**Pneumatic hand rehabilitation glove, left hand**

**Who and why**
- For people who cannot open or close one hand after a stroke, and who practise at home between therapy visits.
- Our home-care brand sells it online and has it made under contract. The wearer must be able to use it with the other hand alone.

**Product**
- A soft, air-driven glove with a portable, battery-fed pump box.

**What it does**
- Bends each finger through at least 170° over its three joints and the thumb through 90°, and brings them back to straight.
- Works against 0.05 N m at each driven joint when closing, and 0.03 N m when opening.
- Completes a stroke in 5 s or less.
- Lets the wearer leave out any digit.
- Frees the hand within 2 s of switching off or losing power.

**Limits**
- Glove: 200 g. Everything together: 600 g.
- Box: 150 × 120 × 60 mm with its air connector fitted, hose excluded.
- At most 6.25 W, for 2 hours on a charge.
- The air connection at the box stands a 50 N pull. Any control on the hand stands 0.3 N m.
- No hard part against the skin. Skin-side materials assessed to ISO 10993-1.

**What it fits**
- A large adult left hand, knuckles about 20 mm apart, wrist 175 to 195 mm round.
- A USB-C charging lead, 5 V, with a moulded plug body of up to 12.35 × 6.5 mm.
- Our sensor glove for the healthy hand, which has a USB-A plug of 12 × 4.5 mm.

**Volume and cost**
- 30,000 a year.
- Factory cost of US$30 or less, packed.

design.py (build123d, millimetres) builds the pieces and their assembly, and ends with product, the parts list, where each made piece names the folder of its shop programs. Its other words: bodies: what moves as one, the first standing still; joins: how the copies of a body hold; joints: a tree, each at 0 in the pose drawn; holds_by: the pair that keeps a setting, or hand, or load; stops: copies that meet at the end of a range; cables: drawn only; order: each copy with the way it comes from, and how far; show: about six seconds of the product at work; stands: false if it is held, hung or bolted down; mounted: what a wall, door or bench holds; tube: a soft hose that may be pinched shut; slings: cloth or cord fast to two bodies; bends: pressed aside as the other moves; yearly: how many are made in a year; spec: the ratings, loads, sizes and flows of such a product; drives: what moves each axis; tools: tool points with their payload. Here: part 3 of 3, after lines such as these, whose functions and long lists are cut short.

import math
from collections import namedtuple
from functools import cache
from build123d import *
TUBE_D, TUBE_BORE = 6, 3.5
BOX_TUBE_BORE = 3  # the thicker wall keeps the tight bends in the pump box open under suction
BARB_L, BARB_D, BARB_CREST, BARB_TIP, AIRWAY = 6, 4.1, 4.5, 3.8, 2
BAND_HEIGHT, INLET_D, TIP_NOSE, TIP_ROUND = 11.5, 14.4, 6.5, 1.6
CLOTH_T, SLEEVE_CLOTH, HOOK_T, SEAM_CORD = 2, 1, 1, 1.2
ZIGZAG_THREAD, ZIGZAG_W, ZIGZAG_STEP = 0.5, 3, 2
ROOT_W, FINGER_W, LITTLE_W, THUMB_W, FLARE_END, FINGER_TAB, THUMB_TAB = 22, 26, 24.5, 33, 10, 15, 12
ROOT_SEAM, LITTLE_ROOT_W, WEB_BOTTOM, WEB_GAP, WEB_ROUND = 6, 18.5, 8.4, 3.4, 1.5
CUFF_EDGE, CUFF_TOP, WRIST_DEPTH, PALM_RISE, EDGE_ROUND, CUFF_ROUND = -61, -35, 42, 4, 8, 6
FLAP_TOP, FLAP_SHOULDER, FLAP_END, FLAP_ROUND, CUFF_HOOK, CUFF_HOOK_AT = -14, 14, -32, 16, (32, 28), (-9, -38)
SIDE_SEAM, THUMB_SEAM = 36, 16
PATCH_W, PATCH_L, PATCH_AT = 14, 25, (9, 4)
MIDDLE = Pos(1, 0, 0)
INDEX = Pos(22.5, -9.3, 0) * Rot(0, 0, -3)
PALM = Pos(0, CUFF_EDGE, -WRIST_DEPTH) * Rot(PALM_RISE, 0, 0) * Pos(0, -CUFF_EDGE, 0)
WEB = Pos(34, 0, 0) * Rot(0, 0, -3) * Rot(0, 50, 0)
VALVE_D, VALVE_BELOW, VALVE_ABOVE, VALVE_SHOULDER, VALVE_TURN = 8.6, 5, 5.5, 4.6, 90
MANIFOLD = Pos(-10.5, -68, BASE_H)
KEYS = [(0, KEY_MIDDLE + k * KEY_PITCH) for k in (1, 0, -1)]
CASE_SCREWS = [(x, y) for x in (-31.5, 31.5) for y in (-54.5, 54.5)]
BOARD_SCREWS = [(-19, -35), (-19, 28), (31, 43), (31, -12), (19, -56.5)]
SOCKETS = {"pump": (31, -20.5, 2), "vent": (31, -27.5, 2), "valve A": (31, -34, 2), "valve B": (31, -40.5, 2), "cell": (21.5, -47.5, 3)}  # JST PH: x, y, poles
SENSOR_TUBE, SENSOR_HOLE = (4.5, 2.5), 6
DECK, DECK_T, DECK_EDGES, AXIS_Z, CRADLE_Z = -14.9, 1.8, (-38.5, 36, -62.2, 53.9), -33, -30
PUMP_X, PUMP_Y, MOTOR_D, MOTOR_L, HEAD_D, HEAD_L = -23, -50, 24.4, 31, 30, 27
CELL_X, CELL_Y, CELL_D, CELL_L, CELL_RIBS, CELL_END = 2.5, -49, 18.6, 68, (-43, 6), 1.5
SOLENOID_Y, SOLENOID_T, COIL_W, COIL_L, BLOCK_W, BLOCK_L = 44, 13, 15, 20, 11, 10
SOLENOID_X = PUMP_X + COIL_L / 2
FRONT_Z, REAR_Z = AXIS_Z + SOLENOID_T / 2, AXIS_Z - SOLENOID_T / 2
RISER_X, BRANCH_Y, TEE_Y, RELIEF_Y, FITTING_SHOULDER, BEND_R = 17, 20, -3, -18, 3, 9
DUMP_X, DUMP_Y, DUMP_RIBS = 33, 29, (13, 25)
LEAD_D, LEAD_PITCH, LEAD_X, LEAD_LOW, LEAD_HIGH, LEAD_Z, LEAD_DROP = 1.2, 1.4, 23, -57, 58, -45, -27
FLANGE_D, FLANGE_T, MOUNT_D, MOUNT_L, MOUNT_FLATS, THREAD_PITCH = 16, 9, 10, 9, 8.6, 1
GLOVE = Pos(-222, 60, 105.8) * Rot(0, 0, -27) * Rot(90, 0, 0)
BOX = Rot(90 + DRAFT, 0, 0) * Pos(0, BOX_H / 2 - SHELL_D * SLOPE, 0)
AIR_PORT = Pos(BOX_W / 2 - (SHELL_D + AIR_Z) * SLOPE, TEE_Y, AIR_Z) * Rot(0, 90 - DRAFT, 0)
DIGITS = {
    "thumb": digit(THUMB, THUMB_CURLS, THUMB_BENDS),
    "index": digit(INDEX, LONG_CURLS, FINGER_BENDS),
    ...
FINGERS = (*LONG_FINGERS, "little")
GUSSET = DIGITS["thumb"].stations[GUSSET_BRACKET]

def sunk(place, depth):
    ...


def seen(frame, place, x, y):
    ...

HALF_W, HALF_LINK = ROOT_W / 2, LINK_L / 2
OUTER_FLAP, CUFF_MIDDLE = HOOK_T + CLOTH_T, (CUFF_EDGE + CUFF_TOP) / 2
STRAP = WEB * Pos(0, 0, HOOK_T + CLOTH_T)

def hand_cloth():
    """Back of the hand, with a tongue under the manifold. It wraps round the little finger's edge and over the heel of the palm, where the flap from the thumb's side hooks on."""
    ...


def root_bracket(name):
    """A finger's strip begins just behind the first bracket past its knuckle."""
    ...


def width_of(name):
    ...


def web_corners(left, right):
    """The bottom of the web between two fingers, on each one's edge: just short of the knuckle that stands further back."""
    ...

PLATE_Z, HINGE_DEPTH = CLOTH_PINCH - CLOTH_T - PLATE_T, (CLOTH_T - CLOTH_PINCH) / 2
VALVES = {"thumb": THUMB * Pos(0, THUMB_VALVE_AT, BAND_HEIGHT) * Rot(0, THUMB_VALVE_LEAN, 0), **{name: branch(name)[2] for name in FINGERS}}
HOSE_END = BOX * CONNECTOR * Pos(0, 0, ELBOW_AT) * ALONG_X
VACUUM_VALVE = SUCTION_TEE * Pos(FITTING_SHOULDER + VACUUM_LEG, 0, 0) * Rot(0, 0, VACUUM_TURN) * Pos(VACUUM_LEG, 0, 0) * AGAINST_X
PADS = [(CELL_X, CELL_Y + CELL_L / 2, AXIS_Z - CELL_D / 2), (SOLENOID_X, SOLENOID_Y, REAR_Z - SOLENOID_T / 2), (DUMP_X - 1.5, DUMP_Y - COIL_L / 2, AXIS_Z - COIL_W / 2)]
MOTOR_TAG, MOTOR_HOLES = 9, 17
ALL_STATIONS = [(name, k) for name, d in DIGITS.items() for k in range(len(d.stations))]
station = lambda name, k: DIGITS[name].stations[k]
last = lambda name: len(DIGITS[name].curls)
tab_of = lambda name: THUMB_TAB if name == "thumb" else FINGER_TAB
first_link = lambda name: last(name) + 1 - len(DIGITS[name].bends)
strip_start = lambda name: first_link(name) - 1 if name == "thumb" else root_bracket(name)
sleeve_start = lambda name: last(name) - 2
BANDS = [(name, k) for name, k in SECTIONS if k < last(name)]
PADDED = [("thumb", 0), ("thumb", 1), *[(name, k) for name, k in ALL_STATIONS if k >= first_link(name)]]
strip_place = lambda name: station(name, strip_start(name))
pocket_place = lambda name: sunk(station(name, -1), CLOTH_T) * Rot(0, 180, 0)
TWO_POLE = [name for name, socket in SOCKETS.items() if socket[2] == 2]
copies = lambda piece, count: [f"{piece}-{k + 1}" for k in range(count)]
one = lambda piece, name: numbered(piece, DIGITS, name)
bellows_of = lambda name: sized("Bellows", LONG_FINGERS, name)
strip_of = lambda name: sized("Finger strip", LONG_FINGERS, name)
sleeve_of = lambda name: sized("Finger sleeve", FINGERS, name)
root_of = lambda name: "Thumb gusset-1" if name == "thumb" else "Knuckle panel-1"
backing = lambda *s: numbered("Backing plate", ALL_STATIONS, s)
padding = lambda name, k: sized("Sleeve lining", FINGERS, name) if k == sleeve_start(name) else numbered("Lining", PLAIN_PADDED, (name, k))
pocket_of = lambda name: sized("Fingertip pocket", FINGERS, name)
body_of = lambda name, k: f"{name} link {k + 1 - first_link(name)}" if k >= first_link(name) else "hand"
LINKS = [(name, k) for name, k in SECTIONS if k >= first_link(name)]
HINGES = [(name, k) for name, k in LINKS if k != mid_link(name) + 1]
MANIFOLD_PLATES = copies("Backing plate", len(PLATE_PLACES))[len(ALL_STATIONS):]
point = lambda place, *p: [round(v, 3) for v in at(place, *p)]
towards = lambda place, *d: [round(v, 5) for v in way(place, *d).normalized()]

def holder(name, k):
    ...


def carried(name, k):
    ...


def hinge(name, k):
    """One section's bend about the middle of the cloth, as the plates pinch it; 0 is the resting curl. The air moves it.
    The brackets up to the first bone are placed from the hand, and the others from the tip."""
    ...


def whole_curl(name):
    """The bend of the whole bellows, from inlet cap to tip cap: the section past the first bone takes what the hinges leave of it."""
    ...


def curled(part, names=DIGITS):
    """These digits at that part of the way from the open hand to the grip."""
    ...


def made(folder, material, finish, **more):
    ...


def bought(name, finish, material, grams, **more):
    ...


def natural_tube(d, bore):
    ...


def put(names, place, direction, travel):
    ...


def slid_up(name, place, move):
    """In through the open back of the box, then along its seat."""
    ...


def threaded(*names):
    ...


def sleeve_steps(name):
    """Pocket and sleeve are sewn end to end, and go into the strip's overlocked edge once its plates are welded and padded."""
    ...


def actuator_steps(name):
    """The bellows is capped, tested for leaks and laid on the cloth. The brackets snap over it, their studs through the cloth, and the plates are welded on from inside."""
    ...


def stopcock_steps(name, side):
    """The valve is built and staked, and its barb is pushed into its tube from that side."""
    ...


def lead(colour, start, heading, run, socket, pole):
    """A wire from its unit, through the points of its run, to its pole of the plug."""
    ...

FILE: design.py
def leads(pole, colour):
    """That pole's wires. They lie behind the cradles, and come down into the socket bay."""
    step, low, high = pole * LEAD_PITCH, LEAD_LOW - pole * LEAD_PITCH, LEAD_HIGH + pole * LEAD_PITCH
    drop = lambda socket, side: (SOCKETS[socket][0] + 1 - 2 * pole, SOCKETS[socket][1] + 3 * side, LEAD_DROP)
    cell = lead(colour, (CELL_X + 2 - 2 * pole, CELL_Y, AXIS_Z - 3), DOWN, [(CELL_X + 8, low + 3, AXIS_Z - 3), (RISER_X + 1, low + 3, AXIS_Z + 2)], "cell", pole)
    if pole == 2:
        return [cell]
    pump = lead(colour, (PUMP_X, PUMP_Y - 2.5, AXIS_Z + MOTOR_TAG * (1 - 2 * pole)), DOWN,
                [(PUMP_X + 12, low, AXIS_Z - 6), (RISER_X - 2, low, AXIS_Z - 6), (LEAD_X + step, CELL_Y + 8, AXIS_Z - 2), drop("pump", -1)], "pump", pole)
    vent = lead(colour, (DUMP_X - SOLENOID_T / 2, DUMP_Y - COIL_L / 2 - step, AXIS_Z - 6), (-1, -1, 0),
                [(LEAD_X + step, TEE_Y + 7, AXIS_Z - 7), (LEAD_X + step, RELIEF_Y + 4, AXIS_Z - 6), drop("vent", 1)], "vent", pole)
    valves = [lead(colour, (SOLENOID_X + LEAD_PITCH / 2 - step, SOLENOID_Y + COIL_W / 2, z), UP,
                   [(SOLENOID_X + 10, high, lane), (RISER_X - 4, high, lane), (LEAD_X - 1 + step, SOLENOID_Y, lane), (LEAD_X - 1 + step, RELIEF_Y, lane), drop(socket, 1)], socket, pole)
              for socket, z, lane in (("valve A", FRONT_Z, LEAD_Z), ("valve B", REAR_Z, LEAD_Z - LEAD_PITCH))]
    return [cell, pump, vent, *valves]


def stitching(colour, stitches, thread=SEAM_CORD):
    return {"d": thread, "finish": colour, "through": [[body, point(GLOVE * place, x, y, 0), towards(GLOVE * place, *d, 0)] for body, place, x, y, d in stitches]}


def overlock(name):
    """The stitches up one edge of a digit's strip, round its tip, and down the other."""
    half = lambda k: (ROOT_W if name in FINGERS and k <= root_bracket(name) else width_of(name)) / 2 - SEAM_CORD / 2
    first = lambda side: first_link(name) - 1 if (name, side) in (("index", 1), ("little", -1)) else strip_start(name)
    up, down = ([(body_of(name, k), station(name, k), side * half(k), 0, (0, side)) for k in range(first(side), last(name) + 1)] for side in (1, -1))
    return [*up, (body_of(name, last(name)), station(name, -1), 0, tab_of(name) - SEAM_CORD / 2, (-1, 0)), *down[::-1]]


def fingers_overlock():
    """One seam round all four fingers and the webs between them."""
    stitches = overlock(FINGERS[0])
    for right, left in zip(FINGERS, FINGERS[1:]):
        stitches += [("hand", place, x - math.copysign(SEAM_CORD / 2, x), y + WEB_ROUND / 2, (-0.5, math.copysign(1, x))) for _, place, x, y in web_corners(left, right)]
        stitches += overlock(left)
    return stitches


def zigzag(place, left, right, y):
    """Across the butt seam at y."""
    count = round((right - left) / ZIGZAG_STEP)
    return stitching(BLACK_CLOTH, [("hand", place, left + (k + 0.5) * (right - left) / count, y + (-1) ** k * ZIGZAG_W / 2, (1, 0)) for k in range(count)], ZIGZAG_THREAD)


def binding(facet):
    """The cuff's bound edge, from the tongue round that side of the wrist."""
    cloth, y, stitches = hand_cloth(), CUFF_EDGE + SEAM_CORD, []
    while facet:
        fold = cloth.folds[facet]
        start, end = cloth.across(facet, y)
        stitches = [("hand", cloth.through(fold, part), *xy, (end[0] - start[0], end[1] - start[1])) for part, xy in enumerate((start, end))] + stitches
        facet = fold.parent
    return stitching(BLACK_CLOTH, stitches)


def topstitch(colour, place, w, l):
    """A closed seam, w by l, with round corners."""
    x, y, r = w / 2, l / 2, 3 * SEAM_CORD
    half = [(x, r - y, (0, 1)), (x, y - r, (0, 1)), (x - r, y, (-1, 0)), (r - x, y, (-1, 0))]
    ring = half + [(-u, -v, (-du, -dv)) for u, v, (du, dv) in half]
    return stitching(colour, [("hand", place, *stitch) for stitch in [*ring, ring[0]]])


ORANGE, BLACK, ORANGE_CLOTH, BLACK_CLOTH = "#f5842e plastic", "#161618 plastic", "#f47a30 fabric", "#19191c fabric"
ORANGE_THREAD, TAPE = "#ec6a28 fabric", "#2c2c30 fabric"
GLOVE_TUBES = [f"{name.capitalize()} {part}" for part in ("feed tube", "tube") for name in DIGITS]
BOX_TUBES = {
    "Pressure tube-1": ("Pump head-1", "Solenoid block-1"), "Suction tube-1": ("Pump head-1", "Suction tee-1"), "Suction tube-2": ("Suction tee-1", "Solenoid block-2"),
    "Vacuum tube-1": ("Suction tee-1", "Vacuum valve-1"), "Sensor tube-1": ("Tee connector-1", "Pressure sensor-1"),
    "Elbow tube-1": ("Solenoid block-1", "Fork connector-1"), "Elbow tube-2": ("Solenoid coil-2", "Fork connector-1"),
    "Vent tube-1": ("Fork connector-1", "Vent valve-1"), "Branch tube-1": ("Fork connector-1", "Tee connector-1"),
    "Relief tube-1": ("Tee connector-1", "Relief valve-1"), "Outlet tube-1": ("Tee connector-1", "Air socket-1"),
}
PUMP_NAME = "four-cup diaphragm air and vacuum pump 370, 3.7 V 4.4 W, 4 l/min, +120 -55 kPa"
SOLENOID_NAME = "3-way solenoid air valve 0520, 3.7 V 0.7 W, 120 kPa"
COUPLING_NAME = "thumb-latch quick coupling 1/8 in, panel socket and elbow insert with its O-ring, 4 mm barbs"
FITTING_ORDER = list(DIGITS)[::-1]
REAR, FACE, UP, DOWN = (0, 0, -1), (0, 0, 1), (0, 1, 0), (0, -1, 0)
# A section's thrust at 85 kPa, less its folds' own spring, and its greatest strain: at rest 11.4 N and 6%;
# 7.9 longer, as the most bent section of the empty fist is, 7.4 N and 10%; 10 longer, as the sections are on a wearer's fist, 5.3 N and 12%.
# Its spring rises from 0.28 N/mm at rest to 1.2 N/mm, so it would squirm (2 pi x spring / length) at 128 kPa at rest and 310 kPa on the fist: the relief valve opens at 90.
# The drives are rated with the fist's thrust, 12.25 over the hinge. Suction of 30 kPa pulls with 3.3 N at straight.
# A stroke: pump and open vent valve end the suction in 0.3 s, and the pump then fills 90 + 40 ml to 85 kPa in 3.9 s.
WORKING_KPA, RELIEF_KPA, VACUUM_KPA, STROKE_SECONDS = 85, 90, 35, 4.2
REST_THRUST, FIST_THRUST = 11.4, 7.4
CURL_TORQUE, CURL_PEAK = (round(thrust * (BAND_HEIGHT + HINGE_DEPTH) / 1000, 3) for thrust in (FIST_THRUST, REST_THRUST * RELIEF_KPA / WORKING_KPA))

product = {
    "name": "Pneumatic hand rehabilitation glove with pump box",
    "yearly": 30000,
    "pieces": {
        # Loop-faced neoprene, which hook tape grips anywhere
        "Hand panel": made("hand_panel", "fabric", BLACK_CLOTH),
        "Thumb gusset": made("thumb_gusset", "fabric", BLACK_CLOTH),
        "Hand strap": made("hand_strap", "fabric", "#242428 fabric"),
        # Hook tape: the patch is sewn under the strap and grips the gusset, the cuff's is sewn inside the outer flap and grips the inner one
        "Hook patch": made("hook_patch", "fabric", TAPE),
        "Cuff hook": made("cuff_hook", "fabric", TAPE),
        "Strap patch": made("hook_patch", "fabric", TAPE),  # plain cloth from the hook patch's die
        # Four-way stretch neoprene, cut to the resting hand: it grows 23 mm with the back of a fist, and gathers 11 mm between the brackets of a straight finger
        "Finger strip": made("finger_strip", "fabric", ORANGE_CLOTH),
        "Knuckle panel": made("knuckle_panel", "fabric", ORANGE_CLOTH),
        "Little strip": made("little_strip", "fabric", ORANGE_CLOTH),
        "Thumb strip": made("thumb_strip", "fabric", ORANGE_CLOTH),
        # Stretch jersey
        "Fingertip pocket": made("fingertip_pocket", "fabric", ORANGE_CLOTH),
        "Thumb pocket": made("thumb_pocket", "fabric", ORANGE_CLOTH),
        "Finger sleeve": made("finger_sleeve", "fabric", ORANGE_CLOTH),
        "Thumb sleeve": made("thumb_sleeve", "fabric", ORANGE_CLOTH),

        # Jersey-faced foam between every plate and the skin
        "Hand lining": made("hand_lining", "fabric", BLACK_CLOTH),
        "Manifold lining": made("manifold_lining", "fabric", BLACK_CLOTH),
        "Lining": made("lining", "fabric", ORANGE_CLOTH),
        "Sleeve lining": made("sleeve_lining", "fabric", ORANGE_CLOTH),
        "Thumb lining": made("thumb_lining", "fabric", ORANGE_CLOTH),
        "Seam lining": made("seam_lining", "fabric", BLACK_CLOTH),
        "Bellows": made("bellows", "copolyester", BLACK, flexible=True, set=True),
        "Little bellows": made("little_bellows", "copolyester", BLACK, flexible=True, set=True),
        "Thumb bellows": made("thumb_bellows", "copolyester", BLACK, flexible=True, set=True),
        "Inlet cap": made("inlet_cap", "ABS", BLACK),
        "Bracket": made("bracket", "ABS", BLACK),
        "Tip cap": made("tip_cap", "ABS", BLACK),
        "Backing plate": made("backing_plate", "ABS", BLACK),
        "Valve body": made("valve_body", "PA6", BLACK),
        "Valve liner": made("valve_liner", "silicone", "#d8dde0 rubber"),
        "Valve plug": made("valve_plug", "acetal (POM)", "white plastic", set=True),
        "Manifold cover": made("manifold_cover", "ABS", ORANGE),
        "Manifold base": made("manifold_base", "ABS", ORANGE),
        "Distributor": made("distributor", "ABS", "white plastic"),
        "Distributor plug": made("distributor_plug", "ABS", "white plastic"),
        "Manifold screw": {"bought": "TAPPING 2.2x6.5"},
        **{name: {"bought": f"silicone tube {TUBE_BORE} x {TUBE_D}, black", "finish": "black rubber", "material": "silicone", "tube": TUBE_D} for name in [*GLOVE_TUBES, "Hose"]},
        "Hose connector": bought(COUPLING_NAME, BLACK, "acetal (POM)", 1.5),
        "Air socket": bought(COUPLING_NAME, BLACK, "acetal (POM)", 4, threads=[{"male": True, "d": MOUNT_D, "pitch": THREAD_PITCH, "from": [0, 0, -MOUNT_L], "to": [0, 0, 0]}]),
        "Lock washer": bought("toothed lock washer DIN 6797 J 10.5", "zinc steel", "spring steel", 1),
        "Socket nut": {"bought": "ISO4035 M10x1"},
        "Shell": made("shell", "ABS", ORANGE),
        "Rear cover": made("rear_cover", "ABS", ORANGE),
        "Face panel": made("face_panel", "PC", "#202024 plastic"),
        "Light guide": made("light_guide", "PC", "white plastic"),
        "Light box": made("light_box", "ABS", "white plastic"),
        "Control board": made("control_board", "FR4", "green"),
        "Touch spring": made("touch_spring", "spring steel", "tin"),
        "Pressure sensor": bought("gauge pressure sensor XGZP6859D, -100 to 100 kPa, I2C, 2.5 to 5.5 V", BLACK, "PBT-GF30", 0.4),
        "Lead socket": bought("JST B2B-PH-K socket, 2 poles, 2 A", "white plastic", "PA6", 0.15),
        "Lead plug": bought("JST PHR-2 plug, 2 poles, 2 A", "white plastic", "PA6", 0.1),
        "Cell socket": bought("JST B3B-PH-K socket, 3 poles, 2 A", "white plastic", "PA6", 0.2),
        "Cell plug": bought("JST PHR-3 plug, 3 poles, 2 A", "white plastic", "PA6", 0.15),
        "Chassis": made("chassis", "ABS", "dark grey plastic"),
        "Board screw": {"bought": "TAPPING 2.2x13"},
        "Case screw": {"bought": "TAPPING 2.9x9.5"},
        "Pump motor": bought(PUMP_NAME, "zinc steel", "steel DC01", 48),
        "Pump head": bought(PUMP_NAME, "#efe8d0 plastic", "acetal (POM)", 19),
        "Pump sleeve": made("pump_sleeve", "foam", "dark grey foam"),
        "Solenoid coil": bought(SOLENOID_NAME, "zinc steel", "steel DC01", 14),
        "Solenoid block": bought(SOLENOID_NAME, "white plastic", "acetal (POM)", 2),
        "Vent valve": bought("normally open solenoid vent valve 0520, 3.7 V 0.35 W, 120 kPa", "zinc steel", "steel DC01", 13),
        "Silencer": bought("push-on air silencer 4 mm, sintered PE", "white plastic", "HDPE", 0.2),
        "Cell": bought("Li-ion cell 18650, 3.7 V 3500 mAh, with protection board, thermistor and leads", "#2a6fd0 plastic", "steel DC01", 48),
        "Foam pad": made("foam_pad", "foam", "dark grey foam"),
        "Fork connector": bought("barbed one-to-three connector, 4 mm barbs", "white plastic", "PP", 0.8),
        "Tee connector": bought("barbed tee connector, 4 mm barbs, with 3 mm side outlet", "white plastic", "PP", 0.5),
        "Suction tee": bought("barbed tee connector, 4 mm barbs", "white plastic", "PP", 0.5),
        "Relief valve": bought(f"spring relief valve {RELIEF_KPA} kPa, 4 mm barb", "white plastic", "acetal (POM)", 2),
        "Vacuum valve": bought(f"spring vacuum relief valve {VACUUM_KPA} kPa, 4 mm barb", "blue plastic", "acetal (POM)", 2),
        **{copy[:-2]: natural_tube(*SENSOR_TUBE if copy == "Sensor tube-1" else (TUBE_D, BOX_TUBE_BORE)) for copy in BOX_TUBES},
    },
    "bodies": {
        "hand": ["Hand panel-1"],
        **{body_of(*h): carried(*h) for h in LINKS},
        **{f"{name} valve plug": [one("Valve plug", name)] for name in DIGITS},
    },
    "joins": [
        # Two-part polyurethane adhesive holds each bellows in its two caps. Every bracket snaps over it, and its plate then shuts it in
        *[[bellows_of(name), holder(name, k), "glue"] for name in DIGITS for k in (0, last(name))],
        *[[holder(name, k), bellows_of(name), "snap"] for name, k in BANDS if k < first_link(name)],
        *[[backing(*s), holder(*s), "weld"] for s in ALL_STATIONS], *[[plate, "Manifold base-1", "weld"] for plate in MANIFOLD_PLATES],
        # The seams between black and orange cloth lie between two brackets: zigzag-stitched, and lapped by a lining that is glued on both sides of them
        ["Thumb gusset-1", "Hand panel-1", "sew"], ["Knuckle panel-1", "Hand panel-1", "sew"], *[[strip_of(name), root_of(name), "sew"] for name in DIGITS],
        *[["Hand lining-1", cloth, "glue"] for cloth in ("Hand panel-1", "Knuckle panel-1")], *[["Seam lining-1", cloth, "glue"] for cloth in ("Thumb gusset-1", "Thumb strip-1")],
        *[[padding(*s), backing(*s), "glue"] for s in PADDED], ["Manifold lining-1", "Manifold base-1", "glue"],
        # Sleeve and pocket are sewn to each other and into both edges of the strip: some 110 of seam take the actuator's lift
        *[[*pair, "sew"] for name in DIGITS for pair in ((sleeve_of(name), strip_of(name)), (pocket_of(name), strip_of(name)), (pocket_of(name), sleeve_of(name)))],
        *[[padding(name, sleeve_start(name)), sleeve_of(name), "sew"] for name in DIGITS],
        ["Hand strap-1", "Hand panel-1", "sew"], ["Hook patch-1", "Hand strap-1", "sew"], ["Strap patch-1", "Hand strap-1", "sew"], ["Cuff hook-1", "Hand panel-1", "sew"],
        *[[f"{name.capitalize()} feed tube-1", part, "press"] for name in DIGITS for part in ("Distributor-1", one("Valve body", name))],
        *[[f"{name.capitalize()} tube-1", one(part, name), "press"] for name in DIGITS for part in ("Valve body", "Inlet cap")],
        *[[plug, "Distributor-1", "weld"] for plug in copies("Distributor plug", 2)],
        ["Hose-1", "Distributor-1", "press"], ["Hose-1", "Hose connector-1", "press"],
        ["Face panel-1", "Shell-1", "glue"], ["Light guide-1", "Face panel-1", "overmould"],
        *[[part, "Control board-1", "solder"] for part in [*copies("Touch spring", len(KEYS)), *copies("Lead socket", len(TWO_POLE)), "Cell socket-1", "Pressure sensor-1"]],
        *[[f"Lead plug-{k + 1}", f"Lead socket-{k + 1}", "press"] for k in range(len(TWO_POLE))], ["Cell plug-1", "Cell socket-1", "press"],
        *[[ring, "Pump motor-1", "press"] for ring in copies("Pump sleeve", 2)],
        *[[pad, unit, "glue"] for pad, unit in zip(copies("Foam pad", len(PADS)), ("Cell-1", "Solenoid coil-2", "Vent valve-1"))],
        ["Silencer-1", "Solenoid coil-1", "press"],
        *[[tube, end, "press"] for tube, ends in BOX_TUBES.items() for end in ends],
    ],
    "joints": [
        *[hinge(*h) for h in HINGES], *map(whole_curl, DIGITS),
        *[{"name": f"{name} valve", "type": "hinge", "on": "hand", "moves": f"{name} valve plug", "at": point(GLOVE * place, 0, 0, 0), "axis": towards(GLOVE * place, 0, 0, 1),
           "range": [0, VALVE_TURN], "holds_by": [one("Valve plug", name), one("Valve liner", name)]} for name, place in VALVES.items()],
    ],
    "stops": [{"joint": f"{name} valve", "at": end, "between": [one("Valve plug", name), one("Valve body", name)]} for name in DIGITS for end in (0, VALVE_TURN)],
    "slings": [*[[strip_of(name), "hand", body_of(name, last(name) - 1)] for name in DIGITS],
               *[[sleeve_of(name), body_of(name, sleeve_start(name)), body_of(name, last(name))] for name in DIGITS]],
    "bends": [["Knuckle panel-1", holder(name, first_link(name))] for name in FINGERS],
    "drives": [{"joint": f"{name} curl", "by": [holder(name, 0), bellows_of(name)], "rated": CURL_TORQUE, "peak": CURL_PEAK,
                "speed": round(sum(d.bends.values()) / STROKE_SECONDS)} for name, d in DIGITS.items()],
    "tools": [{"on": one("Tip cap", name), "at": point(GLOVE * pocket_place(name), 0, 0, 0), "payload_kg": 0.1} for name in DIGITS],
    # Rails: USB-C J1, 5 V 0.6 A, feeds the charger U1; the cell, 3.7 V, feeds all else through the 3 A fuse F1, 1.9 A at most.
    # Pump, 1.2 A: transistors Q1 and Q2 in parallel, plug J2. Vent valve, 0.1 A: Q3, plug J3. Solenoid A (pressure side) and B (suction side), 0.2 A each: Q4 and Q5, plugs J4 and J5.
    # Each has a flyback diode, and a resistor that turns it off when the controller does not drive it.
    # Once the coils have pulled in, U2 pulses Q3 to Q5 at half duty, which halves their voltage.
    # Cell and its thermistor: plug BT1. Mirror glove switch: USB-A socket J6. Speed, strength and power keys: touch springs J7 to J9 on the controller U2.
    # Pressure sensor U3, 3 mA, reads the glove's line for U2 over I2C. The strength key sets where the pump stops, however many fingers are open:
    # 30 to 85 kPa to close, and 10 to 30 kPa of suction to open. Should the controller fail, the relief and vacuum valves cap both.
    # Both solenoids on: the pump fills the glove. Both off: it empties it. The vent valve is held shut only while the glove works:
    # the power key, a flat cell or a blown fuse opens it, and pressure or suction is gone in under a second. So does the coupling's latch.
    "cables": [
        *[wire for pole, colour in enumerate(("red", "black", "yellow")) for wire in leads(pole, colour)],
        # Seams: the digits' overlocked edges and their zigzag to the hand, the cuff's binding, and the stitching through the hook patches
        *[stitching(ORANGE_THREAD, stitches) for stitches in (overlock("thumb"), fingers_overlock())], *[binding(facet) for facet in hand_cloth().flaps],
        *[zigzag(station(name, 0), 1 - HALF_W, HALF_W - 1, SIDE_SEAM) for name in ("index", "ring", "little")],
        zigzag(MIDDLE, 1 - HALF_W, HALF_W + 1, seen(MIDDLE, INDEX, -HALF_W, SIDE_SEAM)[1]), zigzag(GUSSET, -THUMB_W / 2, THUMB_W / 2, THUMB_SEAM),
        topstitch(BLACK_CLOTH, sunk(PALM, OUTER_FLAP) * Pos(*CUFF_HOOK_AT), *[side - 2 * SEAM_CORD for side in CUFF_HOOK]),
        topstitch(BLACK_CLOTH, STRAP * Pos(*PATCH_AT, HOOK_T), PATCH_W - 2 * SEAM_CORD, PATCH_L - 2 * SEAM_CORD),
    ],
    "order": [
        {"put": ["Hand panel-1"]},
        put("Cuff hook-1", GLOVE * PALM, DOWN, 50), put("Thumb gusset-1", GLOVE * GUSSET, FACE, 20),
        put("Knuckle panel-1", GLOVE, UP, 40), *[put(strip_of(name), GLOVE * strip_place(name), FACE, 40) for name in FITTING_ORDER],
        *threaded("Hand strap-1"), put("Hook patch-1", GLOVE * WEB, DOWN, 40), put("Strap patch-1", GLOVE * WEB, FACE, 40),
        *[step for name in FITTING_ORDER for step in actuator_steps(name)],
        put("Seam lining-1", GLOVE * strip_place("thumb"), REAR, 4), *[step for name in FITTING_ORDER[::-1] for step in sleeve_steps(name)],
        put("Manifold base-1", GLOVE, FACE, 30), put(MANIFOLD_PLATES, GLOVE, REAR, 12), put("Hand lining-1", GLOVE, REAR, 4),
        {"group": "distributor", "steps": [
            {"put": ["Distributor-1"]}, *[put(f"Distributor plug-{k}", GLOVE * MANIFOLD, (x, 0, 0), 10) for k, x in ((1, 1), (2, -1))],
            *[put(f"{name.capitalize()} feed tube-1", GLOVE, UP, 15) for name in FINGERS], *[step for name in FINGERS for step in stopcock_steps(name, UP)]]},
        put("@distributor", GLOVE, FACE, 30), *threaded(*[f"{name.capitalize()} tube-1" for name in DIGITS]),
        *stopcock_steps("thumb", DOWN), *threaded("Thumb feed tube-1", "Hose-1"),
        put("Manifold cover-1", GLOVE, FACE, 30), put(copies("Manifold screw", 2), GLOVE, REAR, 12), put("Manifold lining-1", GLOVE, REAR, 4),
        {"group": "pump box", "steps": [
            {"put": ["Shell-1"]}, {"group": "face", "steps": [{"put": ["Face panel-1"]}, put("Light guide-1", BOX, REAR, 10)]}, put("@face", BOX, FACE, 20), put("Light box-1", BOX, REAR, 70),
            {"group": "board", "steps": [{"put": ["Control board-1"]}, put(copies("Touch spring", len(KEYS)), BOX, FACE, 15), put([*copies("Lead socket", len(TWO_POLE)), "Cell socket-1", "Pressure sensor-1"], BOX, REAR, 15)]},
            put("@board", BOX, REAR, 70), put("Chassis-1", BOX, REAR, 70), put(copies("Board screw", len(BOARD_SCREWS)), BOX, REAR, 70),
            put(["Air socket-1", "Hose connector-1"], BOX * AIR_PORT, FACE, 30), *[slid_up(name, BOX * AIR_PORT, (0, 0, -14)) for name in ("Lock washer-1", "Socket nut-1")],
            {"group": "air unit", "steps": [
                {"put": ["Pump motor-1", "Pump head-1"]}, put("Pump sleeve-2", BOX, DOWN, 40), put("Pump sleeve-1", BOX, DOWN, 40),
                *[put(name, BOX, UP, 15) for name in ("Suction tube-1", "Suction tee-1", "Suction tube-2")],
                *threaded("Pressure tube-1", "Vacuum tube-1"), put("Vacuum valve-1", BOX * VACUUM_VALVE, REAR, 15),
                put(["Solenoid coil-1", "Solenoid block-1"], BOX, UP, 15), put(["Solenoid coil-2", "Solenoid block-2"], BOX, UP, 20), put("Silencer-1", BOX, (-1, 0, 0), 15)]},
            put("@air unit", BOX, REAR, 50), put("Vent valve-1", BOX, REAR, 50), put("Sensor tube-1", BOX, REAR, 50),
            {"group": "riser", "steps": [{"put": ["Fork connector-1"]}, *[put(name, BOX, DOWN, 15) for name in ("Branch tube-1", "Tee connector-1", "Relief tube-1", "Relief valve-1")]]},
            put("@riser", BOX, REAR, 50), *threaded("Elbow tube-1", "Elbow tube-2", "Vent tube-1", "Outlet tube-1"),
            put(copies("Lead plug", len(TWO_POLE)), BOX, REAR, 70), put("Cell-1", BOX, REAR, 50), put("Cell plug-1", BOX, REAR, 70),
            put(copies("Foam pad", len(PADS)), BOX, REAR, 30), put("Rear cover-1", BOX, REAR, 30), put(copies("Case screw", len(CASE_SCREWS)), BOX, REAR, 30)]},
        put("@pump box", HOSE_END, REAR, 15),  # the insert's barb goes into the hose; the user then parts glove and box at the latch
    ],
    "show": [
        {"move": curled(0), "seconds": 0.9},
        {"move": curled(0.6), "seconds": 1.7},
        {"move": curled(0), "seconds": 1.7},
        {"move": {"thumb valve": VALVE_TURN}, "seconds": 0.5},
        {"move": curled(1, FINGERS), "seconds": 2.7},
    ],
    "stands": False,
    "mounted": ["Hand panel-1"],
    "spec": {
        "grams": 500,
        "loads": [{"joint": "index valve", "newton_metres": 0.3}, {"in": "Distributor-1", "bar": RELIEF_KPA / 100}, {"on": "Hose connector-1", "newtons": 50, "way": [1, 0, 0]}],
        "volts": 3.7, "watts": 6.25, "run_hours": 2,
        "flows": [{"of": "air", "bar": RELIEF_KPA / 100, "in": point(BOX * AIR_PORT, 0, 0, -MOUNT_L - BARB_L + 1), "out": point(GLOVE * d.stations[-1], 0, -1, BAND_HEIGHT),
                   "open": {f"{name} valve": 0}, "shut": {f"{name} valve": VALVE_TURN}, "bore": 1.8} for name, d in DIGITS.items()],
    },
}
